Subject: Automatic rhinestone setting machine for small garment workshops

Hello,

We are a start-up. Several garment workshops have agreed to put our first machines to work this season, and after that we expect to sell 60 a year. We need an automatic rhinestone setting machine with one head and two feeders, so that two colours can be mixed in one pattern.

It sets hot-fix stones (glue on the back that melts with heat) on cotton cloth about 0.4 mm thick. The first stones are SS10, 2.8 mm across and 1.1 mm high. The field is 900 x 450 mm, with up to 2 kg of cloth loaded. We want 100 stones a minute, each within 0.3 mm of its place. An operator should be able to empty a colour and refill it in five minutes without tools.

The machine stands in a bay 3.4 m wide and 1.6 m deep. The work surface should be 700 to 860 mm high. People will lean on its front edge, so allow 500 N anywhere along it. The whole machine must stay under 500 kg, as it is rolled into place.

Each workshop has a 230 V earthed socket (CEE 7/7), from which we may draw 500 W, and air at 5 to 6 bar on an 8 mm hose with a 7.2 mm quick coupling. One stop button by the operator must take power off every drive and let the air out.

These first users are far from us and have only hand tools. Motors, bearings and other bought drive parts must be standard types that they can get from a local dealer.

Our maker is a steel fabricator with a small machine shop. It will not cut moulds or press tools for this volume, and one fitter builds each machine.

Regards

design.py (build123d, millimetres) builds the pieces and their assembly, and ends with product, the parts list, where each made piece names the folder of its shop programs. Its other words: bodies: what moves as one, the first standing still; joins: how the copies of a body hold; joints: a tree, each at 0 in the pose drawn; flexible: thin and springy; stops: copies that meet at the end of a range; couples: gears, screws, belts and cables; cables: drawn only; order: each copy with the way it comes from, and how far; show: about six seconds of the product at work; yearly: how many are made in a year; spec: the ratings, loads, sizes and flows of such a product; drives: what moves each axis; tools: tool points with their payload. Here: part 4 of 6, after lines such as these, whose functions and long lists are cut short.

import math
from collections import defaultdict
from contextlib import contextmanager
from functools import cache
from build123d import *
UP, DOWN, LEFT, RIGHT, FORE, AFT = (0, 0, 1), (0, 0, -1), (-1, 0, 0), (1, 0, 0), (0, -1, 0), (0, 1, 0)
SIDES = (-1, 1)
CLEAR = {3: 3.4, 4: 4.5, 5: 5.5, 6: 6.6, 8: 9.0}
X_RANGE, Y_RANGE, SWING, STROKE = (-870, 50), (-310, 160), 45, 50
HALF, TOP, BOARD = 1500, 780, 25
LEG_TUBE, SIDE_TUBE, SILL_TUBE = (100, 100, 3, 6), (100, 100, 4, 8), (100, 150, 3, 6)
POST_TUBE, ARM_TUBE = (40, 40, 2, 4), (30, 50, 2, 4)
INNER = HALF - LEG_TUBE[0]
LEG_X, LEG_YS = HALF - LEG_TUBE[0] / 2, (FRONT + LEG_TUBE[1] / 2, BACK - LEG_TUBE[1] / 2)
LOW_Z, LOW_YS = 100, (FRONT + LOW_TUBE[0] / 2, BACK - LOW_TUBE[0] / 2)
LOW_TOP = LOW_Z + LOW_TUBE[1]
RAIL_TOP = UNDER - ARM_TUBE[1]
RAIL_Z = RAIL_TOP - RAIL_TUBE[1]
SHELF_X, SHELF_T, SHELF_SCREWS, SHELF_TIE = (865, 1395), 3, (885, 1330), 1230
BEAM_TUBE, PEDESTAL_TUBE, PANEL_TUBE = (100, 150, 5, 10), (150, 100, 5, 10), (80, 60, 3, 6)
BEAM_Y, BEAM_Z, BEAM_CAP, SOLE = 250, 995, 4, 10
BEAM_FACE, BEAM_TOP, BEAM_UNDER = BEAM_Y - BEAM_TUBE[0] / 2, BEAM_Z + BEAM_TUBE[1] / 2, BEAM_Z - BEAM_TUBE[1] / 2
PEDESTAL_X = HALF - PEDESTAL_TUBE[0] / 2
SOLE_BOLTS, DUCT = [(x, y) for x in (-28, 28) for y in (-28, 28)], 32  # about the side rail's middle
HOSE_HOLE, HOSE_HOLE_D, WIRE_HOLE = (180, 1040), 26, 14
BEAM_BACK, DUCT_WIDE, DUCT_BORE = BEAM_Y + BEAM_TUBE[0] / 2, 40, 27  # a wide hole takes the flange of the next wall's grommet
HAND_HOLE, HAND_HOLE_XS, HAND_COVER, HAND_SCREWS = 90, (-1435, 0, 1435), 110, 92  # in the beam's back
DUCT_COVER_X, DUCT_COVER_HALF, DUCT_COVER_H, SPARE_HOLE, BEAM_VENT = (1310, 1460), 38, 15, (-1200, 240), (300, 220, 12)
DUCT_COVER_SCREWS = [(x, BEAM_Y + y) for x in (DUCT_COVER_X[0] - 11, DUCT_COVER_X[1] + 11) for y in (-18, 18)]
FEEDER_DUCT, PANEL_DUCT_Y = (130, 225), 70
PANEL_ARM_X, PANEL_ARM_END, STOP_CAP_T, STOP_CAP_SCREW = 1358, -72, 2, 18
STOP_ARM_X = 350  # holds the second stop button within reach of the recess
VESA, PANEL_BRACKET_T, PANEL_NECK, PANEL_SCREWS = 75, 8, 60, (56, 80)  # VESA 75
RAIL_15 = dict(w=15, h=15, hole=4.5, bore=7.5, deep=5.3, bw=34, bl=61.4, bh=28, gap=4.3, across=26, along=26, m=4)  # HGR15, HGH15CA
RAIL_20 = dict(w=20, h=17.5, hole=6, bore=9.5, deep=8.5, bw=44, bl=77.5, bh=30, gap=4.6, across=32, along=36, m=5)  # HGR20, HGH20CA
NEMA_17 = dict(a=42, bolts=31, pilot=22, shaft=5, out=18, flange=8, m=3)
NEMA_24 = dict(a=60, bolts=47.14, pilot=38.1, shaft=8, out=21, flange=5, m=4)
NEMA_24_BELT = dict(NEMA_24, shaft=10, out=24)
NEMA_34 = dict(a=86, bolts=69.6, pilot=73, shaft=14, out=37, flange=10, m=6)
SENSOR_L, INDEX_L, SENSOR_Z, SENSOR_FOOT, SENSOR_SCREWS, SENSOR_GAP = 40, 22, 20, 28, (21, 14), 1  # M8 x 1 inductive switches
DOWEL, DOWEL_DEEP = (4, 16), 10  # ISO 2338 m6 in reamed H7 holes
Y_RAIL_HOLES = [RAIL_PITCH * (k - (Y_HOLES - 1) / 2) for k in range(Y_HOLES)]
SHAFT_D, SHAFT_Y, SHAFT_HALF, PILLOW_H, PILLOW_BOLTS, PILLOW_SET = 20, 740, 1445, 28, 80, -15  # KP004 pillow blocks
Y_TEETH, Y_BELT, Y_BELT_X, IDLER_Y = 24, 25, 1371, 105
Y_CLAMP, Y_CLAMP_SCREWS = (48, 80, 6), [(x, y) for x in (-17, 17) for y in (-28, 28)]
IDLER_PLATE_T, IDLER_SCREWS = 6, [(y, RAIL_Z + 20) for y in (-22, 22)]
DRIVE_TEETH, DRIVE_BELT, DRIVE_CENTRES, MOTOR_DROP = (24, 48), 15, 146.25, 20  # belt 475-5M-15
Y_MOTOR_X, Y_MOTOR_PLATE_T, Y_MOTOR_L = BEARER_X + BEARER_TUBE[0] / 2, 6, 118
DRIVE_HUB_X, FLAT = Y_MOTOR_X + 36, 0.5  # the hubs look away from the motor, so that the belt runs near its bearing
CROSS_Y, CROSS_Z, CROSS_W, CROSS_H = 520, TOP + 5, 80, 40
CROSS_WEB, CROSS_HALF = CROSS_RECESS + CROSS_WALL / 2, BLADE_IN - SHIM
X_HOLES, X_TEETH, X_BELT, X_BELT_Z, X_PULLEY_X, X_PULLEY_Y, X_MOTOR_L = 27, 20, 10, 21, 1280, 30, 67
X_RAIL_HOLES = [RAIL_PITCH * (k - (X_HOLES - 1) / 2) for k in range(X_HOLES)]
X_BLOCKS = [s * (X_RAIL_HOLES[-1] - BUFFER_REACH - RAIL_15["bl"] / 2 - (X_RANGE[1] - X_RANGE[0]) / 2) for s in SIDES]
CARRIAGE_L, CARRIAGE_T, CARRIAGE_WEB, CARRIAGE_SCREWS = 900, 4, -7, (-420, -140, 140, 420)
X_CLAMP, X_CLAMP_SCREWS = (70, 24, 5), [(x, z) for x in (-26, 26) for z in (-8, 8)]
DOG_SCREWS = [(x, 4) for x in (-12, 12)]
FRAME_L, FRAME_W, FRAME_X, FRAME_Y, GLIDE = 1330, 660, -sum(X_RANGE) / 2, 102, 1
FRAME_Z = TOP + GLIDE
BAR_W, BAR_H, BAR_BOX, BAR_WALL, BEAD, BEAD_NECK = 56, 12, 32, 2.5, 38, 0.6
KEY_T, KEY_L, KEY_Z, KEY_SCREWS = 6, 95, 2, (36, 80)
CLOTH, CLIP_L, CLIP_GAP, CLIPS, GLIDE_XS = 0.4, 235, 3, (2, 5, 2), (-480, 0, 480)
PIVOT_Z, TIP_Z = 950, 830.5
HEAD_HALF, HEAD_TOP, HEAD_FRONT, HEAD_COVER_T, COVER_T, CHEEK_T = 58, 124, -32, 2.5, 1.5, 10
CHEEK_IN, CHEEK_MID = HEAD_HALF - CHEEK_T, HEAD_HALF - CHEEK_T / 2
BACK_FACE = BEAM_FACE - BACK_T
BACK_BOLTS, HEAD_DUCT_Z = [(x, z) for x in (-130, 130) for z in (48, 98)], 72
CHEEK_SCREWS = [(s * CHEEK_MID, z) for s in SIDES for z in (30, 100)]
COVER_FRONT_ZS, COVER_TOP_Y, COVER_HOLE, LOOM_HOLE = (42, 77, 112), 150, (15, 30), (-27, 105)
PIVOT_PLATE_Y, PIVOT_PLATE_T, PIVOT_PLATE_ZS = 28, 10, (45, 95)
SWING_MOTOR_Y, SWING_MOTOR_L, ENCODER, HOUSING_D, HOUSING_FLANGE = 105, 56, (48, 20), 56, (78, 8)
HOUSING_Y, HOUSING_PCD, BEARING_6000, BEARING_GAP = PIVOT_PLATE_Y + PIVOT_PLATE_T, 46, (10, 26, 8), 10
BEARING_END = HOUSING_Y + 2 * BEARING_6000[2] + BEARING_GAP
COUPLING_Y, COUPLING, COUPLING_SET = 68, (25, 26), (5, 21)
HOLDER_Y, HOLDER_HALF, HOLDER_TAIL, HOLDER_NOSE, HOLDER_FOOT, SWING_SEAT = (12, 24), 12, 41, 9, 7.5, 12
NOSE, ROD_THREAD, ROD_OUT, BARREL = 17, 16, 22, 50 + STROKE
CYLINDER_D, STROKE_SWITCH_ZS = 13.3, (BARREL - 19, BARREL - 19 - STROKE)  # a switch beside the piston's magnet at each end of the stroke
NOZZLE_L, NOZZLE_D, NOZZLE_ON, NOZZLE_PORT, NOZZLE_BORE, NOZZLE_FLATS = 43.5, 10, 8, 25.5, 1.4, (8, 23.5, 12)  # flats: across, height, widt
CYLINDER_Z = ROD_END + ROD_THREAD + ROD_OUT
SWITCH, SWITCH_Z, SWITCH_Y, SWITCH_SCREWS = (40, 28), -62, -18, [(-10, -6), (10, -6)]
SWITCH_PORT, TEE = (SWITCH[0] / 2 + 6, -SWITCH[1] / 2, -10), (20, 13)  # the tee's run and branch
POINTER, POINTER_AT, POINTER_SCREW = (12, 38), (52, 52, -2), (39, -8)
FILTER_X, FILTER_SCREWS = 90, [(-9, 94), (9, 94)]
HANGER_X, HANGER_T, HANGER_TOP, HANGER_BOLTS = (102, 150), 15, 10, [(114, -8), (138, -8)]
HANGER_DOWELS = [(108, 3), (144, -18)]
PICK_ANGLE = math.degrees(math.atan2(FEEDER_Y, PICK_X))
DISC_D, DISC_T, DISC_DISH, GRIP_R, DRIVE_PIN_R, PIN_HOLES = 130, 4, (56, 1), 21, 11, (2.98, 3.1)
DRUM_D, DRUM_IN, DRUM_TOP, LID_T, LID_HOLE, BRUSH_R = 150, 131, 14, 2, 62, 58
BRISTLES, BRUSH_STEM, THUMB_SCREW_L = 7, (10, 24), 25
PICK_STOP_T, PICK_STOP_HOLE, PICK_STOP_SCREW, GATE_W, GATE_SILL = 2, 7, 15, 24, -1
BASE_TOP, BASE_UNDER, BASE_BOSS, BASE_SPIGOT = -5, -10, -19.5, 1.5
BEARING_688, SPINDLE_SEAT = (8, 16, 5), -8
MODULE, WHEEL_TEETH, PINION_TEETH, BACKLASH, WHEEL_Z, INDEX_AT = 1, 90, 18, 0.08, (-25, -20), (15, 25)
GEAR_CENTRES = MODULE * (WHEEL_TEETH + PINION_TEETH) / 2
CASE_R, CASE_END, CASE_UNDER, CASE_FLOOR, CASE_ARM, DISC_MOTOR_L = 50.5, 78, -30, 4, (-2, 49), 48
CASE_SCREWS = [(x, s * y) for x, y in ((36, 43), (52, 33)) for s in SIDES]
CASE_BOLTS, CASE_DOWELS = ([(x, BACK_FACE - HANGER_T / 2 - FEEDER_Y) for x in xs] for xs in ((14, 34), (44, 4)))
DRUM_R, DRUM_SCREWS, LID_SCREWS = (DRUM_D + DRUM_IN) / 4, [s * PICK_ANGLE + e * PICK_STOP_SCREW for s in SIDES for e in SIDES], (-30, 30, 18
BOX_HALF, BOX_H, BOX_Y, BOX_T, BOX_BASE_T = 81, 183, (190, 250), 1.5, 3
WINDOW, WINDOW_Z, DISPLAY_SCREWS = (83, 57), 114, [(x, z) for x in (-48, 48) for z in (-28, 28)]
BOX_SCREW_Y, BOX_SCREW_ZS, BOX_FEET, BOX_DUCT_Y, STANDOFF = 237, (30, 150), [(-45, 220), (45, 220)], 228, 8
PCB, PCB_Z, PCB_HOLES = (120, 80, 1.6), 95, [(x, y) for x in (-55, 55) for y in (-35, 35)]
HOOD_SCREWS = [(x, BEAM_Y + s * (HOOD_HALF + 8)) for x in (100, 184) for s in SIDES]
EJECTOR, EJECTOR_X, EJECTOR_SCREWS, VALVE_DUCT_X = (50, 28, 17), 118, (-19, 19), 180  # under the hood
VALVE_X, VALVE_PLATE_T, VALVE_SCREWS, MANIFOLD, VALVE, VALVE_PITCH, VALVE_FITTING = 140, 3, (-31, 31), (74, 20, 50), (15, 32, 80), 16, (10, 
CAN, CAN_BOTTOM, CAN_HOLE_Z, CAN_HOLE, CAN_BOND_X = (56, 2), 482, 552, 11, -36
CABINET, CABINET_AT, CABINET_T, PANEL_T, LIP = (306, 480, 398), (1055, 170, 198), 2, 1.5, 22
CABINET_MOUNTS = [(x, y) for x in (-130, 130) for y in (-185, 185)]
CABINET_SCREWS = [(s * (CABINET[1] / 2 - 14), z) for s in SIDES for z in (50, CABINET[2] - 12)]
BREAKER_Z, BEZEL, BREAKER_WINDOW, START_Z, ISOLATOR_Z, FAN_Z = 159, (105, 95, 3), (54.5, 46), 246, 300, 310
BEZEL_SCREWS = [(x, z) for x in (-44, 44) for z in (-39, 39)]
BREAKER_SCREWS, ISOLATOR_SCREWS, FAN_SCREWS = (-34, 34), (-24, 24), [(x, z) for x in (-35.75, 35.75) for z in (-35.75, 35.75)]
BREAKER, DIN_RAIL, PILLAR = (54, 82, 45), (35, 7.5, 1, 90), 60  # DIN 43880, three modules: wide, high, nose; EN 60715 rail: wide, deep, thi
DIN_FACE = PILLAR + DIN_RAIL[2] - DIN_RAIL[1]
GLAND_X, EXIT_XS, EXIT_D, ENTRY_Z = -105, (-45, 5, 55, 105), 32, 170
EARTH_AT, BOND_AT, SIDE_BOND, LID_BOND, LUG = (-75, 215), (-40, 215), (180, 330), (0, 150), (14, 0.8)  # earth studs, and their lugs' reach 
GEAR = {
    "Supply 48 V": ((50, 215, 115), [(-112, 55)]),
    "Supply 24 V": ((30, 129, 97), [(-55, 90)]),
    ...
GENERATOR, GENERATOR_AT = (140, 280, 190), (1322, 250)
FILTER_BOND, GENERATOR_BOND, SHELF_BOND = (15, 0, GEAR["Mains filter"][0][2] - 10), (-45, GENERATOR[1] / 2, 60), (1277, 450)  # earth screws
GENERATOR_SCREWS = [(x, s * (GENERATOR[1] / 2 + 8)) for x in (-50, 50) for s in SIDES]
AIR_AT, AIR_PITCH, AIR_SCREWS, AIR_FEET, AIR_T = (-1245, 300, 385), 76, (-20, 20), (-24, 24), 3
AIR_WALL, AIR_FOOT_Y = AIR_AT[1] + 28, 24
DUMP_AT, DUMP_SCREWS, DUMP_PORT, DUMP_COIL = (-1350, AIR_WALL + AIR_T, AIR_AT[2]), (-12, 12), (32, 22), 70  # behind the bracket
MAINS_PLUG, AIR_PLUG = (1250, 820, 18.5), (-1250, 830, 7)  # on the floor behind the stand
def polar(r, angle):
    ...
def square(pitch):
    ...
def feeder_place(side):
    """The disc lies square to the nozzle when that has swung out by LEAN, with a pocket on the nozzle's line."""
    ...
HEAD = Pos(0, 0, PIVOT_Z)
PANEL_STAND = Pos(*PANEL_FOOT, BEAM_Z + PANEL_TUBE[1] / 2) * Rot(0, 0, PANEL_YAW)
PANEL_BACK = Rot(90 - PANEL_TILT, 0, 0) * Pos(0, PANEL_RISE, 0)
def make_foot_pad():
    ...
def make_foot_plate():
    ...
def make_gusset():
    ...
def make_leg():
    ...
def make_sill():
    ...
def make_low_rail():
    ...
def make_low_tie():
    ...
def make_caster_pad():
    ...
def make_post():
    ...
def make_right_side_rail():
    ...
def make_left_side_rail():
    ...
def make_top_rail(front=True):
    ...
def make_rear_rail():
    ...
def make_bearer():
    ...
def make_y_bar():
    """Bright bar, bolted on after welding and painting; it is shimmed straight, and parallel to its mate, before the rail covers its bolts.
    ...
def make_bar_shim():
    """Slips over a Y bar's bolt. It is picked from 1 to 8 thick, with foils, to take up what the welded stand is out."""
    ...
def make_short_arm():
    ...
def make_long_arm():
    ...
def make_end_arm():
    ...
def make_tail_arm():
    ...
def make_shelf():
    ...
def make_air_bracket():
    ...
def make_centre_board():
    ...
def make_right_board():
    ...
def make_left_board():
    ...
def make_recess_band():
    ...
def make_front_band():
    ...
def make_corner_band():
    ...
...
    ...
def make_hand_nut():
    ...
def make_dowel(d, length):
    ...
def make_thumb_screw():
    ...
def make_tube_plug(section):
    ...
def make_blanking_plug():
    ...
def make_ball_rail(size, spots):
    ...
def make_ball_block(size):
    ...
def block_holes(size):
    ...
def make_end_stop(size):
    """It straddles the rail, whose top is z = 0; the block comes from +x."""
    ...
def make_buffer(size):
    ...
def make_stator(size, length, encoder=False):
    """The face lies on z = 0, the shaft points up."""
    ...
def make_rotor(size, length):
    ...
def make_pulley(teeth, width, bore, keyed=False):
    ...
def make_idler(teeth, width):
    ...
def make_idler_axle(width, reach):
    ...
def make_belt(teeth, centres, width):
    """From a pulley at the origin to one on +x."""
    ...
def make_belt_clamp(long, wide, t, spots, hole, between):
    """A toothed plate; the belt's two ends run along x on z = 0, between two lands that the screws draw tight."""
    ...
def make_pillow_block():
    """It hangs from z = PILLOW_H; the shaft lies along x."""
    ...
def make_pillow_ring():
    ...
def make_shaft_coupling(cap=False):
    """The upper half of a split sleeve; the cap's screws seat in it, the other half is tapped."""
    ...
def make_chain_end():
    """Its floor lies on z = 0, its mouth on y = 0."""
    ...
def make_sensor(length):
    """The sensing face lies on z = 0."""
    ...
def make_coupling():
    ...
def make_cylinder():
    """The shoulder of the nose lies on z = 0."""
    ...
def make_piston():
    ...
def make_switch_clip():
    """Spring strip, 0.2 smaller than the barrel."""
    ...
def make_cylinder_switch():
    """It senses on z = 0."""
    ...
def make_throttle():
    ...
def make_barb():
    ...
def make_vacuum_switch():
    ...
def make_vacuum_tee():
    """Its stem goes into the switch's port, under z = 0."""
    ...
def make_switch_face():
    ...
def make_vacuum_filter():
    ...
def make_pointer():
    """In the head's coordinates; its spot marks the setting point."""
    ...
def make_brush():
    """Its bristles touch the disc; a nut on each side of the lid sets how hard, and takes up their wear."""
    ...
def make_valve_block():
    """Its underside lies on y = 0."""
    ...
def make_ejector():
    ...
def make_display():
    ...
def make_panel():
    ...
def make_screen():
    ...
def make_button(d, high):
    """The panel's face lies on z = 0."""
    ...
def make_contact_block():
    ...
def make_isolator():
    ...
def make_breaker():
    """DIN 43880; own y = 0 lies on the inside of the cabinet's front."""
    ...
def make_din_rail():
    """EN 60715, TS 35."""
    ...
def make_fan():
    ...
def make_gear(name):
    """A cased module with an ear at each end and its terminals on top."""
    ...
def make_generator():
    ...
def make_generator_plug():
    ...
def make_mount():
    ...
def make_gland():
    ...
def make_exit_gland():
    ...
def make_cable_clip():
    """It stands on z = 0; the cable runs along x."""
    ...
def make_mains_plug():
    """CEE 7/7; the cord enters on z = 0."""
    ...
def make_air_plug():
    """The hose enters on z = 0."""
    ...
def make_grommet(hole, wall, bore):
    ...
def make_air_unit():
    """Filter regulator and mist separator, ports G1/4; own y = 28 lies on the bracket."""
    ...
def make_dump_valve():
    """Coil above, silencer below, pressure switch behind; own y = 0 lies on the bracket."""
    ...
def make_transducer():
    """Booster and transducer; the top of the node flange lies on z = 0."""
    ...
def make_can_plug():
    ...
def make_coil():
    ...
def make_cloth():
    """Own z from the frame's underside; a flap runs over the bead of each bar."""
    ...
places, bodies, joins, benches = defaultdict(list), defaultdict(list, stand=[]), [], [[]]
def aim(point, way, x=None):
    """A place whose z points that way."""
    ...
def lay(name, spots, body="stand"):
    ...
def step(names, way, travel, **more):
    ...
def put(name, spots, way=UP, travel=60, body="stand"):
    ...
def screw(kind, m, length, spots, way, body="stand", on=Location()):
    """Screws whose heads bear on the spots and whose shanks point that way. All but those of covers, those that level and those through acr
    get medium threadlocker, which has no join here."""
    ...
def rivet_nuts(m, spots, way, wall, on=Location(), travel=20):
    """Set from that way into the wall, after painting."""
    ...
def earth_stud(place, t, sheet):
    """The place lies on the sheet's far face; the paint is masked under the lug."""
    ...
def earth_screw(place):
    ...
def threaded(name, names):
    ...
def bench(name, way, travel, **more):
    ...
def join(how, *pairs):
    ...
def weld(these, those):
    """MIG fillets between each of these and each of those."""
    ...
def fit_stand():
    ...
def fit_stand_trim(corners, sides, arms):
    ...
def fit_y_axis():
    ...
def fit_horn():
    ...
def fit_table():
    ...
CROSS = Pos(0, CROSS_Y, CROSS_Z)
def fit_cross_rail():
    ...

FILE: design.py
def fit_frame():
    body, middle = "clamp frame", Pos(FRAME_X, FRAME_Y, FRAME_Z)
    # the middle of each bar's outer edge: front, right, rear, left
    edges = [middle * Rot(0, 0, 90 * k) * Pos(0, -(FRAME_W, FRAME_L)[k % 2] / 2, 0) for k in range(4)]
    halves = [(FRAME_L, FRAME_W)[k % 2] / 2 for k in range(4)]
    bars = {}

    def key_screws(k, ends=SIDES):
        screw("Button screw", 4, 8, [(s * (halves[k] - x), BAR_BOX / 2, BAR_H) for s in ends for x in KEY_SCREWS], DOWN, body, edges[k])

    def side(k, way):
        with bench(f"frame side {k // 2 + 1}", way, KEY_L + 10):
            bars[k], = put("Side bar", [edges[k]], body=body)
            for corner, out in ((k, -1), ((k + 1) % 4, 1)):
                put("Corner key", [edges[corner] * Pos(-halves[corner], 0, KEY_Z)], Plane(edges[k]).x_dir * out, KEY_L + 10, body)
            key_screws(k)

    with bench("clamp frame", UP, 30):
        side(3, LEFT)
        bars[0], bars[2] = (put(name, [edges[k]], RIGHT, KEY_L + 10, body)[0] for name, k in (("Front bar", 0), ("Rear bar", 2)))
        side(1, RIGHT)
        key_screws(0), key_screws(2)
        for k, xs in enumerate([GLIDE_XS, (0,)] * 2):
            join("glue", *((g, bars[k]) for g in put("Glide", [edges[k] * Pos(x, BAR_BOX / 2, -GLIDE) for x in xs], DOWN, 10, body)))
    at = CROSS * Pos(FRAME_X, 0, 0)
    put("Carriage", [at], UP, 70, body)
    screw("Button screw", 4, 8, [(x + a, CROSS_WEB + b, c + CROSS_H + CARRIAGE_T) for x in X_BLOCKS for a, b, c in block_holes(RAIL_15)], DOWN, body, at)
    screw("Button screw", 4, 8, [(x, FRAME_W / 2 - BAR_BOX / 2, BAR_H + CARRIAGE_T) for x in CARRIAGE_SCREWS], DOWN, body, middle)
    screw("Button screw", 5, 12, [(x, CARRIAGE_WEB - CARRIAGE_T, X_BELT_Z + z) for x, z in DOG_SCREWS], AFT, body, at)
    threaded("opened", lay("Cloth", [middle], body))  # spread over the frame by hand
    for k, count in enumerate(CLIPS, 1):
        clips = put("Clip", [edges[k] * Pos((CLIP_L + CLIP_GAP) * (i - (count - 1) / 2), (BEAD + BAR_W + CLOTH) / 2, BAR_H) for i in range(count)], UP, 15, body)
        join("snap", *((c, bars[k]) for c in clips))


def grommet(name, point, way, wall, travel=15, **more):
    join("snap", (step(lay(name, [aim(point, way)]), way, travel, **more)[0], wall))

def fit_bridge():
    with bench("bridge", UP, 160):
        beam = put("Beam", [Pos(0, BEAM_Y, BEAM_Z)])
        for s in SIDES:
            weld(put("Beam cap", [Pos(s * (HALF - BEAM_CAP / 2), BEAM_Y, BEAM_Z)], (s, 0, 0)), beam)
            at = Pos(s * PEDESTAL_X, BEAM_Y, RAIL_TOP) * Rot(0, 0, 90 - 90 * s)
            pedestal = put("Pedestal", [at * Pos(0, 0, SOLE)], DOWN)
            weld(pedestal, beam + put("Sole plate", [at], DOWN))
        weld(put("Panel arm", [Pos(PANEL_ARM_X, 0, BEAM_Z)], FORE), beam)
        weld(put("Stop arm", [Pos(STOP_ARM_X, 0, BEAM_Z)], FORE), beam)
        for k, s in enumerate(SIDES, 1):
            grommet("Sole grommet", (s * LEG_X, BEAM_Y, RAIL_TOP), DOWN, f"Sole plate-{k}")
    step(lay("Cap screw M8x16", [aim((s * LEG_X + x, BEAM_Y + y, RAIL_TOP - SIDE_TUBE[2]), DOWN) for s in SIDES for x, y in SOLE_BOLTS]), DOWN, 200)
    rivet_nuts(8, [(x, BEAM_FACE, z) for x, z in BACK_BOLTS], FORE, "Beam-1", HEAD)
    rivet_nuts(6, [(0, y, 0) for y in PANEL_SCREWS], UP, "Panel arm-1", PANEL_STAND)
    grommet("Beam grommet", (HOSE_HOLE[0], BEAM_FACE, HOSE_HOLE[1]), FORE, "Beam-1")
    grommet("Beam grommet", (VALVE_DUCT_X, BEAM_Y, BEAM_TOP), UP, "Beam-1")
    grommet("Wall grommet", (0, BEAM_FACE, PIVOT_Z + HEAD_DUCT_Z), FORE, "Beam-1")
    for x in (PANEL_ARM_X, STOP_ARM_X):
        grommet("Wall grommet", (x, BEAM_FACE, BEAM_Z), FORE, "Beam-1", BEAM_FACE - PANEL_ARM_END + 15)
    grommet("Blanking plug", (*SPARE_HOLE, BEAM_TOP), UP, "Beam-1")
    grommet("Arm grommet", (PANEL_ARM_X, PANEL_DUCT_Y, BEAM_Z + PANEL_TUBE[1] / 2), UP, "Panel arm-1")
    for s, name in zip(SIDES, ("Left", "Right")):
        for x, arm in ((PANEL_ARM_X, "Panel arm-1"), (STOP_ARM_X, "Stop arm-1")):
            rivet_nuts(4, [(x + s * PANEL_TUBE[0] / 2, PANEL_ARM_END + STOP_CAP_SCREW, BEAM_Z)], (s, 0, 0), arm)
        grommet("Beam grommet", (s * FEEDER_DUCT[0], FEEDER_DUCT[1], BEAM_UNDER), DOWN, "Beam-1")
        grommet("Duct grommet", (s * LEG_X, BEAM_Y, RAIL_Z), DOWN, f"{name} side rail-1")
        grommet("Wall grommet", (s * LEG_X, BEAM_Y, BEAM_UNDER + BEAM_TUBE[2]), UP, "Beam-1", path=[[0, 0, 70], [0, 90, 0]])


def fit_beam_covers():
    back = Pos(0, BEAM_BACK, BEAM_Z)
    with bench("valves", AFT, 30):
        put("Valve plate", [back * Pos(VALVE_X, 0, 0)])
        at = back * Pos(VALVE_X, VALVE_PLATE_T, 0)
        put("Valve block", [at], AFT, 30)
        screw("Cap screw", 4, 25, [(x, MANIFOLD[1], 0) for x in VALVE_SCREWS], FORE, on=at)
    screw("Button screw", 4, 8, [(VALVE_X + x, VALVE_PLATE_T, z) for x, z in square(HAND_SCREWS)], FORE, on=back)
    put("Hand hole cover", [back * Pos(x, 0, 0) for x in HAND_HOLE_XS], AFT, 10)
    screw("Button screw", 4, 6, [(x + a, COVER_T, z) for x in HAND_HOLE_XS for a, z in square(HAND_SCREWS)], FORE, on=back)
    put("Duct cover", [Pos(0, BEAM_Y, BEAM_TOP)], UP, 20)
    screw("Button screw", 4, 6, [(x, y, BEAM_TOP + COVER_T) for x, y in DUCT_COVER_SCREWS], DOWN)


def button(name, place, t):
    put(name, [place], Plane(place).z_dir, 20)
    put(f"{name} contacts", [place * Pos(0, 0, -t)], -Plane(place).z_dir, 20)


def fit_panel():
    for x, name in ((PANEL_ARM_X, "stop button"), (STOP_ARM_X, "second stop button")):
        end = Pos(x, PANEL_ARM_END, BEAM_Z)
        with bench(name, FORE, 50):
            put("Stop cap", [end])
            button("Stop button", end * aim((0, -2 * STOP_CAP_T, 0), FORE, RIGHT), STOP_CAP_T)
        for s in SIDES:
            screw("Button screw", 4, 10, [(s * (PANEL_TUBE[0] / 2 + STOP_CAP_T), STOP_CAP_SCREW, 0)], (-s, 0, 0), on=end)
    put("Panel bracket", [PANEL_STAND])
    screw("Cap screw", 6, 20, [(0, y, PANEL_BRACKET_T) for y in PANEL_SCREWS], DOWN, on=PANEL_STAND)
    back = PANEL_STAND * PANEL_BACK
    join("glue", step(lay("Touch panel", [back]) + lay("Touch screen", [back]), Plane(back).z_dir, 30))
    screw("Cap screw", 4, 14, [(x, y, -PANEL_BRACKET_T) for x, y in square(VESA)], UP, on=back)


def bearing(name, place, on, body, way, travel, seat):
    outer, inner = step(lay(f"{name} outer ring", [place], on) + lay(f"{name} inner ring", [place], body), way, travel)
    join("press", (outer, seat))
    return inner


def dowels(mouths, seat):
    """Pressed half their length into the seat."""
    join("press", *((pin, seat) for pin in put("Dowel", [mouth * Pos(0, 0, -DOWEL[1] / 2) for mouth in mouths], Plane(mouths[0]).z_dir, DOWEL[1])))


def fit_head():
    axis = HEAD * aim((0, 0, 0), AFT, RIGHT)  # own z along the swing's axis
    with bench("head", FORE, 60):
        put("Pivot plate", [HEAD * Pos(0, PIVOT_PLATE_Y, 0)])
        with bench("pivot bearings", AFT, 40):
            housing, = put("Pivot housing", [axis * Pos(0, 0, HOUSING_Y)])
            rings = [bearing("Pivot bearing", axis * Pos(0, 0, BEARING_END - BEARING_6000[2]), "stand", "swing", FORE, 30, housing)]
            put("Bearing spacer", [axis * Pos(0, 0, HOUSING_Y + BEARING_6000[2])], FORE, 25)
            # The front bearing goes on the pin first, pressed by its inner ring. A sleeve that bears on both its rings then presses the two home,
            # while an anvil through the housing's open back holds the rear bearing's inner ring
            with bench("swing pin", FORE, 50):
                pin, = put("Swing pin", [axis], body="swing")
                rings += [bearing("Pivot bearing", axis * Pos(0, 0, HOUSING_Y), "stand", "swing", AFT, 50, housing)]
            join("press", *((r, pin) for r in rings))
        screw("Countersunk screw", 4, 20, [(x, y, PIVOT_PLATE_Y) for x, y in square(HOUSING_PCD / math.sqrt(2))], UP, on=axis)
        join("press", (put("Holder", [HEAD], FORE, 15, "swing")[0], pin))  # the pin's rear end stands on the anvil
        screw("Set screw", 4, 6, [(SWING_SEAT / 2 - FLAT + 6, sum(HOLDER_Y) / 2, 0)], LEFT, "swing", HEAD)
        put("Pin sleeve", [axis * Pos(0, 0, BEARING_END)], AFT, 45, "swing")
        put("Coupling", [axis * Pos(0, 0, COUPLING_Y)], AFT, 40, "swing")
        screw("Set screw", 4, 6, [(5 - FLAT + 6, 0, COUPLING_Y + COUPLING_SET[0])], LEFT, "swing", axis)
        put("Proximity switch", [HEAD * aim((0, HOLDER_Y[1] + SENSOR_GAP, HOLDER_TAIL), FORE)], AFT, 20)
        put("Switch nut", [HEAD * aim((0, HOUSING_Y, HOLDER_TAIL), AFT, RIGHT)], AFT, 30)
        put("Pointer", [HEAD], AFT, 20)
        screw("Cap screw", 4, 10, [(POINTER_SCREW[0], HOUSING_Y + 3, POINTER_SCREW[1])], FORE, on=HEAD)
        face = HEAD * aim((0, SWING_MOTOR_Y, 0), FORE, RIGHT)
        step(lay("Swing motor stator", [face * Rot(0, 0, 90)]) + lay("Swing motor rotor", [face], "swing"), AFT, 25)
        screw("Cap screw", 4, 12, [(x, y, -NEMA_24["flange"]) for x, y in square(NEMA_24["bolts"])], UP, on=face)
        screw("Set screw", 4, 6, [(NEMA_24["shaft"] / 2 - FLAT + 6, 0, COUPLING_Y + COUPLING_SET[1])], LEFT, "swing", axis)
        nose = HEAD * Pos(0, 0, CYLINDER_Z)
        step(lay("Cylinder", [nose], "swing") + lay("Piston", [nose], "nozzle"), UP, 45)
        for at in (nose * Pos(0, 0, z) for z in STROKE_SWITCH_ZS):
            join("clamp", (step(lay("Switch clip", [at], "swing") + lay("Cylinder switch", [at], "swing"), RIGHT, 15)[0], "Cylinder-1"))
        with bench("vacuum switch", DOWN, 60):
            put("Switch bracket", [HEAD], body="swing")
            at = HEAD * Pos(0, SWITCH_Y, SWITCH_Z)
            step(lay("Vacuum switch", [at], "swing") + lay("Vacuum switch face", [at], "swing"), FORE, 10)
            screw("Button screw", 3, 6, [(x, COVER_T, z) for x, z in SWITCH_SCREWS], FORE, "swing", at)
            put("Vacuum tee", [at * aim(SWITCH_PORT, RIGHT, AFT)], RIGHT, 10, "swing")
        put("Nose nut", [nose * Pos(0, 0, -HOLDER_FOOT - COVER_T - 8)], DOWN, 35, "swing")
        put("Rod nut", [Pos(0, 0, TIP_Z + NOZZLE_L)], DOWN, 15, "nozzle")  # locks the nozzle at its height
        put("Nozzle", [Pos(0, 0, TIP_Z)], DOWN, 15, "nozzle")
        put("Barb", [aim((NOZZLE_FLATS[0] / 2, 0, TIP_Z + NOZZLE_PORT), RIGHT)], RIGHT, 10, "nozzle")
        put("Throttle", [nose * aim((-10, 0, z), LEFT, FORE) for z in (7, BARREL - 7)], LEFT, 10, "swing")
        for s in SIDES:
            put("Cheek", [HEAD * Pos(s * CHEEK_MID, 0, 0)], (s, 0, 0), 20)
            screw("Button screw", 5, 18, [(s * HEAD_HALF, PIVOT_PLATE_Y + PIVOT_PLATE_T / 2, z) for z in PIVOT_PLATE_ZS], (-s, 0, 0), on=HEAD)
            screw("Cap screw", 5, 20, [(s * HEAD_HALF, sum(HOLDER_Y) / 2, polar(HOLDER_TAIL, SWING)[0])], (-s, 0, 0), on=HEAD)  # the swing's stop
        put("Back plate", [HEAD * Pos(0, BACK_FACE, 0)], AFT, 20)
        screw("Countersunk screw", 5, 20, [(x, BEAM_FACE, z) for x, z in CHEEK_SCREWS], FORE, on=HEAD)
    screw("Cap screw", 8, 30, [(x, BACK_FACE, z) for x, z in BACK_BOLTS], AFT, on=HEAD)
    put("Vacuum filter", [HEAD * Pos(FILTER_X, BACK_FACE, 0)], FORE, 20)
    screw("Button screw", 3, 8, [(FILTER_X + x, BACK_FACE - 3, z) for x, z in FILTER_SCREWS], AFT, on=HEAD)
    with bench("head cover", FORE, 60):
        put("Head cover", [HEAD])
        grommet("Loom grommet", (LOOM_HOLE[0], HEAD_FRONT, PIVOT_Z + LOOM_HOLE[1]), FORE, "Head cover-1")
    screw("Button screw", 4, 8, [(s * CHEEK_MID, HEAD_FRONT, z) for s in SIDES for z in COVER_FRONT_ZS], AFT, on=HEAD)
    screw("Button screw", 4, 8, [(s * CHEEK_MID, COVER_TOP_Y, HEAD_TOP) for s in SIDES], DOWN, on=HEAD)


def fit_feeder(s, name):
    at, disc, rotor = feeder_place(s), f"{name} disc", f"{name} rotor"
    up = Plane(at).z_dir
    with bench(f"{name} feeder", FORE, 12, path=[[0, -12, 0], [s * 80, 0, 0]]):
        base, = put("Feeder base", [at])
        rings = [bearing("Spindle bearing", at * Pos(0, 0, SEAT_END + k * BEARING_688[2]), "stand", disc, up, 20, base) for k in range(2)]
        spindle, = put("Spindle", [at], up, 35, disc)
        join("press", *((r, spindle) for r in rings), (put("Drive pin", [at * Pos(DRIVE_PIN_R, 0, SPINDLE_SEAT + 0.5)], up, 10, disc)[0], spindle))
        put("Wheel", [at], -up, 20, disc)
        screw("Set screw", 4, 5, [(4 - FLAT + 5, 0, WHEEL_SET_Z)], LEFT, disc, at)
        with bench(f"{name} gear case", -up, 20):
            put(f"{name.title()} case", [at])
            face = at * Pos(GEAR_CENTRES, 0, CASE_UNDER)
            with bench(f"{name} motor", -up, 25):
                step(lay("Disc motor stator", [face * Rot(0, 0, 90 * s)]) + lay("Disc motor rotor", [face * Rot(0, 0, PINION_PHASE)], rotor), up, 10)
                pinion = at * Pos(GEAR_CENTRES, 0, 0) * Rot(0, 0, PINION_PHASE)
                put("Pinion", [pinion], up, 20, rotor)
                screw("Set screw", 3, 4, [(NEMA_17["shaft"] / 2 - FLAT + 4, 0, PINION_SET_Z)], LEFT, rotor, pinion)
            screw("Countersunk screw", 3, 8, [(x, y, CASE_FLOOR) for x, y in square(NEMA_17["bolts"])], DOWN, on=face)
            index = at * Pos(INDEX_AT[0], s * INDEX_AT[1], 0)
            put("Index switch", [index * Pos(0, 0, CASE_UNDER + CASE_FLOOR)], -up, 10)
            put("Switch nut", [index * Pos(0, 0, CASE_UNDER - 4)], -up, 40)
        screw("Cap screw", 3, 25, [(x, y, CASE_UNDER) for x, y in CASE_SCREWS], UP, on=at)
        with bench(f"{name} pocket disc", up, 30):
            plate, = put("Disc", [at], body=disc)
            join("glue", *((g, plate) for g in put("Grip stud", [at * Pos(0, e * GRIP_R, -DISC_DISH[1]) for e in SIDES], up, 8, disc)))
        put("Hand nut", [at * Pos(0, 0, -DISC_DISH[1])], up, 15, disc)
        put("Drum", [at], up, 25)
        put("Pick stop", [at * Pos(0, 0, DRUM_TOP) * Rot(0, 0, -s * PICK_ANGLE)], up, 10)
        screw("Button screw", 3, 25, [(*polar(DRUM_R, a), DRUM_TOP + PICK_STOP_T * (a * s < 0)) for a in DRUM_SCREWS], DOWN, on=at)
        put("Gate", [at], up, 20)
        with bench(f"{name} lid", up, 25):
            put("Brush", [at * Pos(BRUSH_R, 0, 0)])
            put("Thin nut", [at * Pos(BRUSH_R, 0, DRUM_TOP - 2.5)], up, 15)
            put("Lid", [at * Pos(0, 0, DRUM_TOP + LID_T / 2) * Rot(90 - 90 * s, 0, 0)], up, 15)
            put("Thin nut", [at * Pos(BRUSH_R, 0, DRUM_TOP + LID_T)], up, 10)
        put("Thumb screw", [at * Pos(*polar(DRUM_R, a), DRUM_TOP + LID_T) for a in LID_SCREWS], up, THUMB_SCREW_L + 2)
        with bench(f"{name} hanger", up, 20):
            hanger, = put("Hanger", [HEAD * Pos(0, BACK_FACE - HANGER_T / 2, 0) * Rot(0, 0, 90 - 90 * s)])
            dowels([at * aim((x, s * y, BASE_UNDER), DOWN) for x, y in CASE_DOWELS], hanger)
            dowels([HEAD * aim((s * x, BACK_FACE, z), AFT) for x, z in HANGER_DOWELS], hanger)
        screw("Cap screw", 5, 30, [(x, s * y, CASE_UNDER) for x, y in CASE_BOLTS], UP, on=at)
    screw("Cap screw", 6, 25, [(s * x, BACK_FACE - HANGER_T, z) for x, z in HANGER_BOLTS], AFT, on=HEAD)


def fit_top_box():
    top, (front, back) = Pos(0, 0, BEAM_TOP), BOX_Y
    put("Ejector", [top * Pos(EJECTOR_X, BEAM_Y)])
    screw("Cap screw", 3, 8, [(EJECTOR_X, BEAM_Y + y, 4) for y in EJECTOR_SCREWS], DOWN, on=top)
    put("Valve hood", [top * Pos(0, BEAM_Y)], UP, 25)
    screw("Button screw", 4, 6, [(x, y, COVER_T) for x, y in HOOD_SCREWS], DOWN, on=top)
    with bench("box base", UP, 20):
        base, = put("Box base", [top])
        join("press", *((c, base) for c in put("Standoff", [top * aim((x, back, PCB_Z + z), FORE) for x, z in PCB_HOLES], AFT, 10)))
    screw("Cap screw", 4, 8, [(x, y, BOX_BASE_T) for x, y in BOX_FEET], DOWN, on=top)
    grommet("Box grommet", (0, BOX_DUCT_Y, BEAM_TOP + BOX_BASE_T), UP, "Beam-1")
    put("Head board", [top * aim((0, back - STANDOFF, PCB_Z), FORE, RIGHT)], FORE, 20)
    screw("Button screw", 3, 6, [(x, back - STANDOFF - PCB[2], PCB_Z + z) for x, z in PCB_HOLES], AFT, on=top)
    with bench("box cover", UP, 190):
        cover, = put("Box cover", [top])
        join("press", *((c, cover) for c in put("Standoff", [top * aim((x, front, WINDOW_Z + z), AFT) for x, z in DISPLAY_SCREWS], FORE, 10)))
        put("Display", [top * Pos(0, front + BOX_T, WINDOW_Z)], AFT, 20)
        screw("Button screw", 3, 6, [(x, front + STANDOFF + 1.6, WINDOW_Z + z) for x, z in DISPLAY_SCREWS], FORE, on=top)
    for s in SIDES:
        screw("Button screw", 3, 6, [(s * BOX_HALF, BOX_SCREW_Y, z) for z in BOX_SCREW_ZS], (-s, 0, 0), on=top)


FILTER_EARTH = Pos(*CABINET_AT) * Pos(*GEAR["Mains filter"][1][0], CABINET_T) * aim(FILTER_BOND, UP, AFT)


def fit_cabinet():
    at, (w, d, h), t, shelf = Pos(*CABINET_AT), CABINET, CABINET_T, LOW_TOP + SHELF_T
    put("Shelf", [Pos(sum(SHELF_X) / 2, sum(LOW_YS) / 2, LOW_TOP)], UP, 30)
    screw("Button screw", 5, 12, [(x, y, shelf) for x in SHELF_SCREWS for y in LOW_YS], DOWN)
    earth_stud(aim((*SHELF_BOND, LOW_TOP), UP, FORE), SHELF_T, "Shelf-1")
    generator = [Pos(*GENERATOR_AT, shelf)]
    rivet_nuts(5, [(x, y, 0) for x, y in GENERATOR_SCREWS], UP, "Shelf-1", generator[0])
    step(lay("Generator", generator) + lay("Generator plug", [generator[0] * Pos(0, -GENERATOR[1] / 2, 0)]), UP, 30)
    screw("Cap screw", 5, 12, [(x, y, 2) for x, y in GENERATOR_SCREWS], DOWN, on=generator[0])
    earth_screw(generator[0] * aim(GENERATOR_BOND, AFT, UP))
    with bench("cabinet", FORE, 520):
        body, = put("Cabinet body", [at])
        rivet_nuts(4, [(x, y, t) for name in GEAR for x, y in gear_screws(name)], UP, body, at)
        rivet_nuts(4, [(x, -d / 2, BREAKER_Z + z) for x, z in BEZEL_SCREWS] + [(a, -d / 2, ISOLATOR_Z + a) for a in ISOLATOR_SCREWS], FORE, body, at)
        for s, stud in zip(SIDES, (EARTH_AT, BOND_AT)):
            rivet_nuts(4, [(s * w / 2, y, z) for y, z in CABINET_SCREWS], (s, 0, 0), body, at)
            earth_stud(at * aim((*stud, 0), UP, FORE), t, body)
        put("Gland", [at * aim((GLAND_X, d / 2, ENTRY_Z), AFT)], AFT, 12)
        put("Gland nut", [at * aim((GLAND_X, d / 2 - t, ENTRY_Z), FORE)], FORE, 12)
        put("Exit gland", [at * aim((x, d / 2, ENTRY_Z), AFT, RIGHT) for x in EXIT_XS], AFT, 12)
        put("Exit gland nut", [at * aim((x, d / 2 - t, ENTRY_Z), FORE, UP) for x in EXIT_XS], FORE, 30)
        put("Cabinet mount", [at * Pos(x, y, shelf - CABINET_AT[2]) for x, y in CABINET_MOUNTS], DOWN, 10)
        screw("Button screw", 6, 8, [(x, y, t) for x, y in CABINET_MOUNTS], DOWN, on=at)
        for name, (_, spots) in GEAR.items():
            put(name, [at * Pos(x, y, t) for x, y in spots], UP, 30)
        screw("Cap screw", 4, 10, [(x, y, t + 2) for name in GEAR for x, y in gear_screws(name)], DOWN, on=at)
        earth_screw(FILTER_EARTH)
        with bench("breaker", AFT, 20):
            front = at * Pos(0, t - d / 2, BREAKER_Z)
            rail, = put("DIN rail", [front * Pos(0, DIN_FACE, 0)])
            put("Pillar", [front * aim((x, 0, 0), AFT, RIGHT) for x in BREAKER_SCREWS], FORE, 15)
            screw("Button screw", 4, 8, [(x, PILLAR + DIN_RAIL[2], 0) for x in BREAKER_SCREWS], FORE, on=front)
            join("snap", (put("Breaker", [front], FORE, 15)[0], rail))
        screw("Button screw", 4, 8, [(x, -d / 2, BREAKER_Z) for x in BREAKER_SCREWS], AFT, on=at)
        put("Breaker bezel", [at * Pos(0, -d / 2, BREAKER_Z)], FORE, 20)
        screw("Button screw", 4, 12, [(x, -d / 2 - BEZEL[2], BREAKER_Z + z) for x, z in BEZEL_SCREWS], AFT, on=at)
        button("Start button", at * aim((0, -d / 2, START_Z), FORE, RIGHT), t)
        put("Isolator", [at * aim((0, -d / 2, ISOLATOR_Z), FORE, RIGHT)], FORE, 70)
        screw("Button screw", 4, 14, [(a, -d / 2 - 5, ISOLATOR_Z + a) for a in ISOLATOR_SCREWS], AFT, on=at)
        put("Fan", [at * Pos(0, d / 2 - t, FAN_Z)], FORE, 20)
        screw("Button screw", 4, 10, [(x, d / 2, FAN_Z + z) for x, z in FAN_SCREWS], FORE, on=at)
        for s, name in zip(SIDES, ("left", "right")):
            with bench(f"{name} cabinet side", (s, 0, 0), 20):
                side, = put("Cabinet side", [at * Pos(s * (w + PANEL_T) / 2, 0, 0)])
                earth_stud(at * aim((s * (w / 2 + PANEL_T), *SIDE_BOND), (-s, 0, 0), DOWN), PANEL_T, side)
            screw("Button screw", 4, 10, [(s * (w / 2 + PANEL_T), y, z) for y, z in CABINET_SCREWS[::2]], (-s, 0, 0), on=at)
        with bench("cabinet lid", UP, 30):
            lid, = put("Cabinet lid", [at * Pos(0, 0, h)])
            earth_stud(at * aim((*LID_BOND, h + PANEL_T), DOWN, RIGHT), PANEL_T, lid)
        for s in SIDES:
            screw("Button screw", 4, 12, [(s * (w / 2 + 2 * PANEL_T), y, z) for y, z in CABINET_SCREWS[1::2]], (-s, 0, 0), on=at)
    screw("Button screw", 6, 10, [(CABINET_AT[0] + x, CABINET_AT[1] + y, LOW_TOP) for x, y in CABINET_MOUNTS], UP)
    sill = LOW_Z + SILL_TUBE[1]
    put("Air bracket", [Pos(-LEG_X, AIR_WALL, sill)], UP, 20)
    screw("Cap screw", 6, 16, [(x - LEG_X, AIR_WALL + AIR_FOOT_Y, sill + AIR_T) for x in AIR_FEET], DOWN)
    put("Air unit", [Pos(*AIR_AT)], FORE, 30)
    screw("Cap screw", 5, 10, [(AIR_AT[0] + x, AIR_WALL + AIR_T, AIR_AT[2]) for x in AIR_SCREWS], FORE)
    put("Dump valve", [Pos(*DUMP_AT)], AFT, 30)
    screw("Cap screw", 5, 10, [(x, -AIR_T, 0) for x in DUMP_SCREWS], AFT, on=Pos(*DUMP_AT))
    put("Mains plug", [aim(MAINS_PLUG, LEFT, AFT)])
    put("Air plug", [aim(AIR_PLUG, RIGHT, AFT)])


def fit_all():
    fit_stand_trim(*fit_stand())
    fit_y_axis()
    fit_horn()
    fit_table()
    fit_bridge()
    fit_cross_rail()
    fit_frame()
    fit_cabinet()
    fit_head()
    fit_feeder(-1, "left")
    fit_feeder(1, "right")
    fit_top_box()
    fit_beam_covers()
    fit_panel()


def copies(name, shape):
    return [shape.moved(place) for place in places[name]]


fit_all()

if __name__ == "__main__":
    assembly = Compound(children=[
        *copies("Sill", make_sill()),  # Sill
        *copies("Foot plate", make_foot_plate()),  # Foot plate
        *copies("Leg", make_leg()),  # Leg
        *copies("Gusset", make_gusset()),  # Gusset
        *copies("Low rail", make_low_rail()),  # Low rail
        *copies("Low tie", make_low_tie()),  # Low tie
        *copies("Caster pad", make_caster_pad()),  # Caster pad
        *copies("Post", make_post()),  # Post
        *copies("Left side rail", make_left_side_rail()),  # Left side rail
        *copies("Right side rail", make_right_side_rail()),  # Right side rail
        *copies("Top rail", make_top_rail()),  # Top rail
        *copies("Rear rail", make_rear_rail()),  # Rear rail
        *copies("Bearer", make_bearer()),  # Bearer
        *copies("Short arm", make_short_arm()),  # Short arm
        *copies("Long arm", make_long_arm()),  # Long arm
        *copies("End arm", make_end_arm()),  # End arm
        *copies("Tail arm", make_tail_arm()),  # Tail arm
        *copies("Foot pad", make_foot_pad()),  # Foot pad
        *copies("Arm plug", make_tube_plug(ARM_TUBE)),  # Arm plug
        *copies("Rail plug", make_tube_plug(SIDE_TUBE)),  # Rail plug
        *copies("Rivet nut M8", make_rivet_nut(8)),  # Rivet nut M8
        *copies("Rivet nut M6", make_rivet_nut(6)),  # Rivet nut M6
        *copies("Rivet nut M4", make_rivet_nut(4)),  # Rivet nut M4
        *copies("Rivet nut M5", make_rivet_nut(5)),  # Rivet nut M5
        *copies("Earth lug", make_earth_lug()),  # Earth lug
        *copies("Y bar", make_y_bar()),  # Y bar
        *copies("Bar shim", make_bar_shim()),  # Bar shim
        *copies("Y rail", make_ball_rail(RAIL_20, Y_RAIL_HOLES)),  # Y rail
        *copies("Y block", make_ball_block(RAIL_20)),  # Y block
        *copies("Y end stop", make_end_stop(RAIL_20)),  # Y end stop
        *copies("Y buffer", make_buffer(RAIL_20)),  # Y buffer
        *copies("Idler plate", make_idler_plate()),  # Idler plate
        *copies("Y idler axle", make_idler_axle(Y_BELT, INNER - IDLER_PLATE_T - Y_BELT_X)),  # Y idler axle
        *copies("Y idler", make_idler(Y_TEETH, Y_BELT)),  # Y idler
        *copies("Sensor bracket", make_sensor_bracket()),  # Sensor bracket
        *copies("Proximity switch", make_sensor(SENSOR_L)),  # Proximity switch
        *copies("Switch nut", make_nut(8, 13, 4)),  # Switch nut
        *copies("Cross shaft", make_cross_shaft()),  # Cross shaft
        *copies("Pillow block", make_pillow_block()),  # Pillow block
        *copies("Pillow ring", make_pillow_ring()),  # Pillow ring
        *copies("Large pulley", make_pulley(DRIVE_TEETH[1], DRIVE_BELT, SHAFT_D)),  # Large pulley
        *copies("Y pulley", make_pulley(Y_TEETH, Y_BELT, SHAFT_D)),  # Y pulley
        *copies("Y motor plate", make_y_motor_plate()),  # Y motor plate
        *copies("Y motor stator", make_stator(NEMA_34, Y_MOTOR_L)),  # Y motor stator
        *copies("Y motor rotor", make_rotor(NEMA_34, Y_MOTOR_L)),  # Y motor rotor
        *copies("Small pulley", make_pulley(DRIVE_TEETH[0], DRIVE_BELT, NEMA_34["shaft"], keyed=True)),  # Small pulley
        *copies("Drive belt", make_belt(DRIVE_TEETH[::-1], DRIVE_CENTRES, DRIVE_BELT)),  # Drive belt
        *copies("Short shaft", make_short_shaft()),  # Short shaft
        *copies("Shaft coupling", make_shaft_coupling()),  # Shaft coupling
        *copies("Shaft coupling cap", make_shaft_coupling(cap=True)),  # Shaft coupling cap
        *copies("Guard back", make_guard_back()),  # Guard back
        *copies("Belt guard", make_belt_guard()),  # Belt guard
        *copies("Y belt", make_belt((Y_TEETH, Y_TEETH), SHAFT_Y - IDLER_Y, Y_BELT)),  # Y belt
        *copies("Left blade", make_left_blade()),  # Left blade
        *copies("Y belt clamp", make_belt_clamp(Y_CLAMP[1], Y_CLAMP[0], Y_CLAMP[2], [(y, x) for x, y in Y_CLAMP_SCREWS], CLEAR[5], Y_BELT + 1)),  # Y belt clamp
        *copies("Left trough", make_left_trough()),  # Left trough
        *copies("Right blade", make_right_blade()),  # Right blade
        *copies("Right trough", make_right_trough()),  # Right trough
        *copies("Cable clip", make_cable_clip()),  # Cable clip
        *copies("Chain bracket", make_chain_bracket()),  # Chain bracket
        *copies("Chain end", make_chain_end()),  # Chain end
        *copies("Chain tray", make_chain_tray()),  # Chain tray
        *copies("Transducer", make_transducer()),  # Transducer
        *copies("Horn", make_horn()),  # Horn
        *copies("Horn bracket", make_horn_bracket()),  # Horn bracket
        *copies("Node ring", make_node_ring()),  # Node ring
        *copies("Can", make_can()),  # Can
        *copies("Can bush", make_grommet(CAN_HOLE, CAN[1] + 0.8, 4.8)),  # Can bush
        *copies("Can plug", make_can_plug()),  # Can plug
        *copies("Matching coil", make_coil()),  # Matching coil
        *copies("Centre board", make_centre_board()),  # Centre board
        *copies("Recess band", make_recess_band()),  # Recess band
        *copies("Back band", make_back_band()),  # Back band
        *copies("Table insert", make_table_insert()),  # Table insert
        *copies("Insert screw", make_insert_screw()),  # Insert screw
        *copies("Left board", make_left_board()),  # Left board
        *copies("Front band", make_front_band()),  # Front band
        *copies("Corner band", make_corner_band()),  # Corner band
        *copies("Right board", make_right_board()),  # Right board
        *copies("Board screw", make_board_screw()),  # Board screw
        *copies("Beam", make_beam()),  # Beam
        *copies("Beam cap", make_beam_cap()),  # Beam cap
        *copies("Pedestal", make_pedestal()),  # Pedestal
        *copies("Sole plate", make_sole_plate()),  # Sole plate
        *copies("Panel arm", make_panel_arm()),  # Panel arm
        *copies("Stop arm", make_stop_arm()),  # Stop arm
        *copies("Beam grommet", make_grommet(HOSE_HOLE_D, BEAM_TUBE[2], 10)),  # Beam grommet
        *copies("Arm grommet", make_grommet(WIRE_HOLE, PANEL_TUBE[2], 7)),  # Arm grommet
        *copies("Duct grommet", make_grommet(DUCT, SIDE_TUBE[2], DUCT_BORE)),  # Duct grommet
        *copies("Sole grommet", make_grommet(DUCT, SOLE, DUCT_BORE)),  # Sole grommet
        *copies("Wall grommet", make_grommet(DUCT, BEAM_TUBE[2], DUCT_BORE)),  # Wall grommet
        *copies("Blanking plug", make_blanking_plug()),  # Blanking plug
        *copies("Cross rail", make_cross_rail()),  # Cross rail
        *copies("Rail glide", make_rail_glide()),  # Rail glide
        *copies("Rail shim", make_rail_shim()),  # Rail shim
        *copies("X rail", make_ball_rail(RAIL_15, X_RAIL_HOLES)),  # X rail
        *copies("X block", make_ball_block(RAIL_15)),  # X block
        *copies("X end stop", make_end_stop(RAIL_15)),  # X end stop
        *copies("X buffer", make_buffer(RAIL_15)),  # X buffer
        *copies("X motor stator", make_stator(NEMA_24_BELT, X_MOTOR_L)),  # X motor stator
        *copies("X motor rotor", make_rotor(NEMA_24_BELT, X_MOTOR_L)),  # X motor rotor

        *copies("X pulley", make_pulley(X_TEETH, X_BELT, NEMA_24_BELT["shaft"])),  # X pulley
        *copies("X idler plate", make_x_idler_plate()),  # X idler plate
        *copies("X idler axle", make_idler_axle(X_BELT, CROSS_H - X_BELT_Z)),  # X idler axle
        *copies("X idler", make_idler(X_TEETH, X_BELT)),  # X idler
        *copies("X belt clamp", make_belt_clamp(*X_CLAMP, X_CLAMP_SCREWS, 3, X_BELT + 1)),  # X belt clamp
        *copies("X belt", make_belt((X_TEETH, X_TEETH), 2 * X_PULLEY_X, X_BELT)),  # X belt
        *copies("Belt dog", make_belt_dog()),  # Belt dog
        *copies("Side bar", make_side_bar()),  # Side bar
        *copies("Corner key", make_corner_key()),  # Corner key
        *copies("Front bar", make_front_bar()),  # Front bar
        *copies("Rear bar", make_rear_bar()),  # Rear bar
        *copies("Glide", make_glide()),  # Glide
        *copies("Carriage", make_carriage()),  # Carriage
        *copies("Cloth", make_cloth()),  # Cloth
        *copies("Clip", make_clip()),  # Clip
        *copies("Shelf", make_shelf()),  # Shelf
        *copies("Generator", make_generator()),  # Generator
        *copies("Generator plug", make_generator_plug()),  # Generator plug
        *copies("Cabinet body", make_cabinet_body()),  # Cabinet body
        *copies("Earth stud", make_earth_stud()),  # Earth stud
        *copies("Earth nut", make_nut(4, 7, 3.2)),  # Earth nut
        *copies("Gland", make_gland()),  # Gland
        *copies("Gland nut", make_nut(12, 18, 6)),  # Gland nut
        *copies("Exit gland", make_exit_gland()),  # Exit gland
        *copies("Exit gland nut", make_nut(EXIT_D, 41, 7)),  # Exit gland nut
        *copies("Cabinet mount", make_mount()),  # Cabinet mount
        *copies("Supply 48 V", make_gear("Supply 48 V")),  # Supply 48 V
        *copies("Supply 24 V", make_gear("Supply 24 V")),  # Supply 24 V
        *copies("Y driver", make_gear("Y driver")),  # Y driver
        *copies("Driver", make_gear("Driver")),  # Driver
        *copies("Swing driver", make_gear("Swing driver")),  # Swing driver
        *copies("Disc driver", make_gear("Disc driver")),  # Disc driver
        *copies("Controller", make_gear("Controller")),  # Controller
        *copies("Contactor", make_gear("Contactor")),  # Contactor
        *copies("Safety relay", make_gear("Safety relay")),  # Safety relay
        *copies("Mains filter", make_gear("Mains filter")),  # Mains filter
        *copies("Earth bar", make_gear("Earth bar")),  # Earth bar
        *copies("DIN rail", make_din_rail()),  # DIN rail
        *copies("Pillar", make_nut(4, 7, PILLAR)),  # Pillar
        *copies("Breaker", make_breaker()),  # Breaker
        *copies("Breaker bezel", make_breaker_bezel()),  # Breaker bezel
        *copies("Start button", make_button(31, 16)),  # Start button
        *copies("Start button contacts", make_contact_block()),  # Start button contacts
        *copies("Isolator", make_isolator()),  # Isolator
        *copies("Fan", make_fan()),  # Fan
        *copies("Cabinet side", make_cabinet_side()),  # Cabinet side
        *copies("Cabinet lid", make_cabinet_lid()),  # Cabinet lid
        *copies("Air bracket", make_air_bracket()),  # Air bracket
        *copies("Air unit", make_air_unit()),  # Air unit
        *copies("Dump valve", make_dump_valve()),  # Dump valve
        *copies("Mains plug", make_mains_plug()),  # Mains plug
        *copies("Air plug", make_air_plug()),  # Air plug
        *copies("Pivot plate", make_pivot_plate()),  # Pivot plate
        *copies("Pivot housing", make_pivot_housing()),  # Pivot housing
        *copies("Pivot bearing outer ring", make_ring(15.2, *BEARING_6000[1:])),  # Pivot bearing outer ring
        *copies("Pivot bearing inner ring", make_ring(BEARING_6000[0], 15.1, BEARING_6000[2])),  # Pivot bearing inner ring
        *copies("Bearing spacer", make_bearing_spacer()),  # Bearing spacer
        *copies("Holder", make_holder()),  # Holder
        *copies("Swing pin", make_swing_pin()),  # Swing pin
        *copies("Pin sleeve", make_pin_sleeve()),  # Pin sleeve
        *copies("Coupling", make_coupling()),  # Coupling
        *copies("Pointer", make_pointer()),  # Pointer
        *copies("Swing motor stator", make_stator(NEMA_24, SWING_MOTOR_L, encoder=True)),  # Swing motor stator
        *copies("Swing motor rotor", make_rotor(NEMA_24, SWING_MOTOR_L)),  # Swing motor rotor
        *copies("Cylinder", make_cylinder()),  # Cylinder
        *copies("Piston", make_piston()),  # Piston
        *copies("Switch clip", make_switch_clip()),  # Switch clip
        *copies("Cylinder switch", make_cylinder_switch()),  # Cylinder switch
        *copies("Switch bracket", make_switch_bracket()),  # Switch bracket
        *copies("Vacuum switch", make_vacuum_switch()),  # Vacuum switch
        *copies("Vacuum switch face", make_switch_face()),  # Vacuum switch face
        *copies("Vacuum tee", make_vacuum_tee()),  # Vacuum tee
        *copies("Nose nut", make_nut(16, 24, 8)),  # Nose nut
        *copies("Rod nut", make_nut(6, 10, 3)),  # Rod nut
        *copies("Nozzle", make_nozzle()),  # Nozzle
        *copies("Barb", make_barb()),  # Barb
        *copies("Throttle", make_throttle()),  # Throttle
        *copies("Cheek", make_cheek()),  # Cheek
        *copies("Back plate", make_back_plate()),  # Back plate
        *copies("Dowel", make_dowel(*DOWEL)),  # Dowel
        *copies("Vacuum filter", make_vacuum_filter()),  # Vacuum filter
        *copies("Head cover", make_head_cover()),  # Head cover
        *copies("Loom grommet", make_grommet(WIRE_HOLE, HEAD_COVER_T, 10.5)),  # Loom grommet
        *copies("Feeder base", make_feeder_base()),  # Feeder base
        *copies("Spindle bearing outer ring", make_ring(10.7, *BEARING_688[1:])),  # Spindle bearing outer ring
        *copies("Spindle bearing inner ring", make_ring(BEARING_688[0], 10.6, BEARING_688[2])),  # Spindle bearing inner ring
        *copies("Spindle", make_spindle()),  # Spindle
        *copies("Drive pin", make_dowel(3, 6)),  # Drive pin
        *copies("Wheel", make_wheel()),  # Wheel
        *copies("Thin nut", make_nut(5, 8, 2.5)),  # Thin nut
        *copies("Drum", make_drum()),  # Drum
        *copies("Pick stop", make_pick_stop()),  # Pick stop
        *copies("Gate", make_gate()),  # Gate
        *copies("Left case", make_left_case()),  # Left case
        *copies("Disc motor stator", make_stator(NEMA_17, DISC_MOTOR_L)),  # Disc motor stator
        *copies("Disc motor rotor", make_rotor(NEMA_17, DISC_MOTOR_L)),  # Disc motor rotor
        *copies("Pinion", make_pinion()),  # Pinion
        *copies("Index switch", make_sensor(INDEX_L)),  # Index switch
        *copies("Disc", make_disc()),  # Disc
        *copies("Grip stud", make_grip_stud()),  # Grip stud
        *copies("Hand nut", make_hand_nut()),  # Hand nut
        *copies("Lid", make_lid()),  # Lid
        *copies("Brush", make_brush()),  # Brush
        *copies("Thumb screw", make_thumb_screw()),  # Thumb screw
        *copies("Hanger", make_hanger()),  # Hanger
        *copies("Right case", make_right_case()),  # Right case
        *copies("Ejector", make_ejector()),  # Ejector
        *copies("Valve hood", make_valve_hood()),  # Valve hood
        *copies("Box base", make_box_base()),  # Box base
        *copies("Standoff", make_ring(3, 4.2, STANDOFF)),  # Standoff
        *copies("Box grommet", make_grommet(HOSE_HOLE_D, BEAM_TUBE[2] + BOX_BASE_T, 21)),  # Box grommet
        *copies("Head board", make_head_board()),  # Head board
        *copies("Box cover", make_box_cover()),  # Box cover
        *copies("Display", make_display()),  # Display
        *copies("Valve plate", make_valve_plate()),  # Valve plate
        *copies("Valve block", make_valve_block()),  # Valve block
        *copies("Hand hole cover", make_hand_hole_cover()),  # Hand hole cover
        *copies("Duct cover", make_duct_cover()),  # Duct cover
        *copies("Stop cap", make_stop_cap()),  # Stop cap
        *copies("Stop button", make_button(40, 30)),  # Stop button
        *copies("Stop button contacts", make_contact_block()),  # Stop button contacts
        *copies("Panel bracket", make_panel_bracket()),  # Panel bracket
        *copies("Touch panel", make_panel()),  # Touch panel
        *copies("Touch screen", make_screen()),  # Touch screen
        *copies("Button screw M3x6", make_screw("Button screw", 3, 6)),  # Button screw M3x6
        *copies("Button screw M3x8", make_screw("Button screw", 3, 8)),  # Button screw M3x8
        *copies("Button screw M3x25", make_screw("Button screw", 3, 25)),  # Button screw M3x25
        *copies("Button screw M4x6", make_screw("Button screw", 4, 6)),  # Button screw M4x6
        *copies("Button screw M4x8", make_screw("Button screw", 4, 8)),  # Button screw M4x8
        *copies("Button screw M4x10", make_screw("Button screw", 4, 10)),  # Button screw M4x10
        *copies("Button screw M4x12", make_screw("Button screw", 4, 12)),  # Button screw M4x12
        *copies("Button screw M4x14", make_screw("Button screw", 4, 14)),  # Button screw M4x14
        *copies("Button screw M5x12", make_screw("Button screw", 5, 12)),  # Button screw M5x12
        *copies("Button screw M5x16", make_screw("Button screw", 5, 16)),  # Button screw M5x16
        *copies("Button screw M5x18", make_screw("Button screw", 5, 18)),  # Button screw M5x18
        *copies("Button screw M6x8", make_screw("Button screw", 6, 8)),  # Button screw M6x8
        *copies("Button screw M6x10", make_screw("Button screw", 6, 10)),  # Button screw M6x10
        *copies("Cap screw M3x8", make_screw("Cap screw", 3, 8)),  # Cap screw M3x8
        *copies("Cap screw M3x20", make_screw("Cap screw", 3, 20)),  # Cap screw M3x20
        *copies("Cap screw M3x25", make_screw("Cap screw", 3, 25)),  # Cap screw M3x25
        *copies("Cap screw M4x6", make_screw("Cap screw", 4, 6)),  # Cap screw M4x6
        *copies("Cap screw M4x8", make_screw("Cap screw", 4, 8)),  # Cap screw M4x8
        *copies("Cap screw M4x10", make_screw("Cap screw", 4, 10)),  # Cap screw M4x10
        *copies("Cap screw M4x12", make_screw("Cap screw", 4, 12)),  # Cap screw M4x12
        *copies("Cap screw M4x14", make_screw("Cap screw", 4, 14)),  # Cap screw M4x14
        *copies("Cap screw M4x16", make_screw("Cap screw", 4, 16)),  # Cap screw M4x16
        *copies("Cap screw M4x25", make_screw("Cap screw", 4, 25)),  # Cap screw M4x25
        *copies("Cap screw M4x30", make_screw("Cap screw", 4, 30)),  # Cap screw M4x30
        *copies("Cap screw M5x10", make_screw("Cap screw", 5, 10)),  # Cap screw M5x10
        *copies("Cap screw M5x12", make_screw("Cap screw", 5, 12)),  # Cap screw M5x12
        *copies("Cap screw M5x14", make_screw("Cap screw", 5, 14)),  # Cap screw M5x14
        *copies("Cap screw M5x16", make_screw("Cap screw", 5, 16)),  # Cap screw M5x16
        *copies("Cap screw M5x18", make_screw("Cap screw", 5, 18)),  # Cap screw M5x18
        *copies("Cap screw M5x20", make_screw("Cap screw", 5, 20)),  # Cap screw M5x20
        *copies("Cap screw M5x30", make_screw("Cap screw", 5, 30)),  # Cap screw M5x30
        *copies("Cap screw M5x35", make_screw("Cap screw", 5, 35)),  # Cap screw M5x35
        *copies("Cap screw M6x16", make_screw("Cap screw", 6, 16)),  # Cap screw M6x16
        *copies("Cap screw M6x20", make_screw("Cap screw", 6, 20)),  # Cap screw M6x20
        *copies("Cap screw M6x25", make_screw("Cap screw", 6, 25)),  # Cap screw M6x25
        *copies("Cap screw M8x16", make_screw("Cap screw", 8, 16)),  # Cap screw M8x16
        *copies("Cap screw M8x20", make_screw("Cap screw", 8, 20)),  # Cap screw M8x20
        *copies("Cap screw M8x25", make_screw("Cap screw", 8, 25)),  # Cap screw M8x25
        *copies("Cap screw M8x30", make_screw("Cap screw", 8, 30)),  # Cap screw M8x30
        *copies("Countersunk screw M3x8", make_screw("Countersunk screw", 3, 8)),  # Countersunk screw M3x8
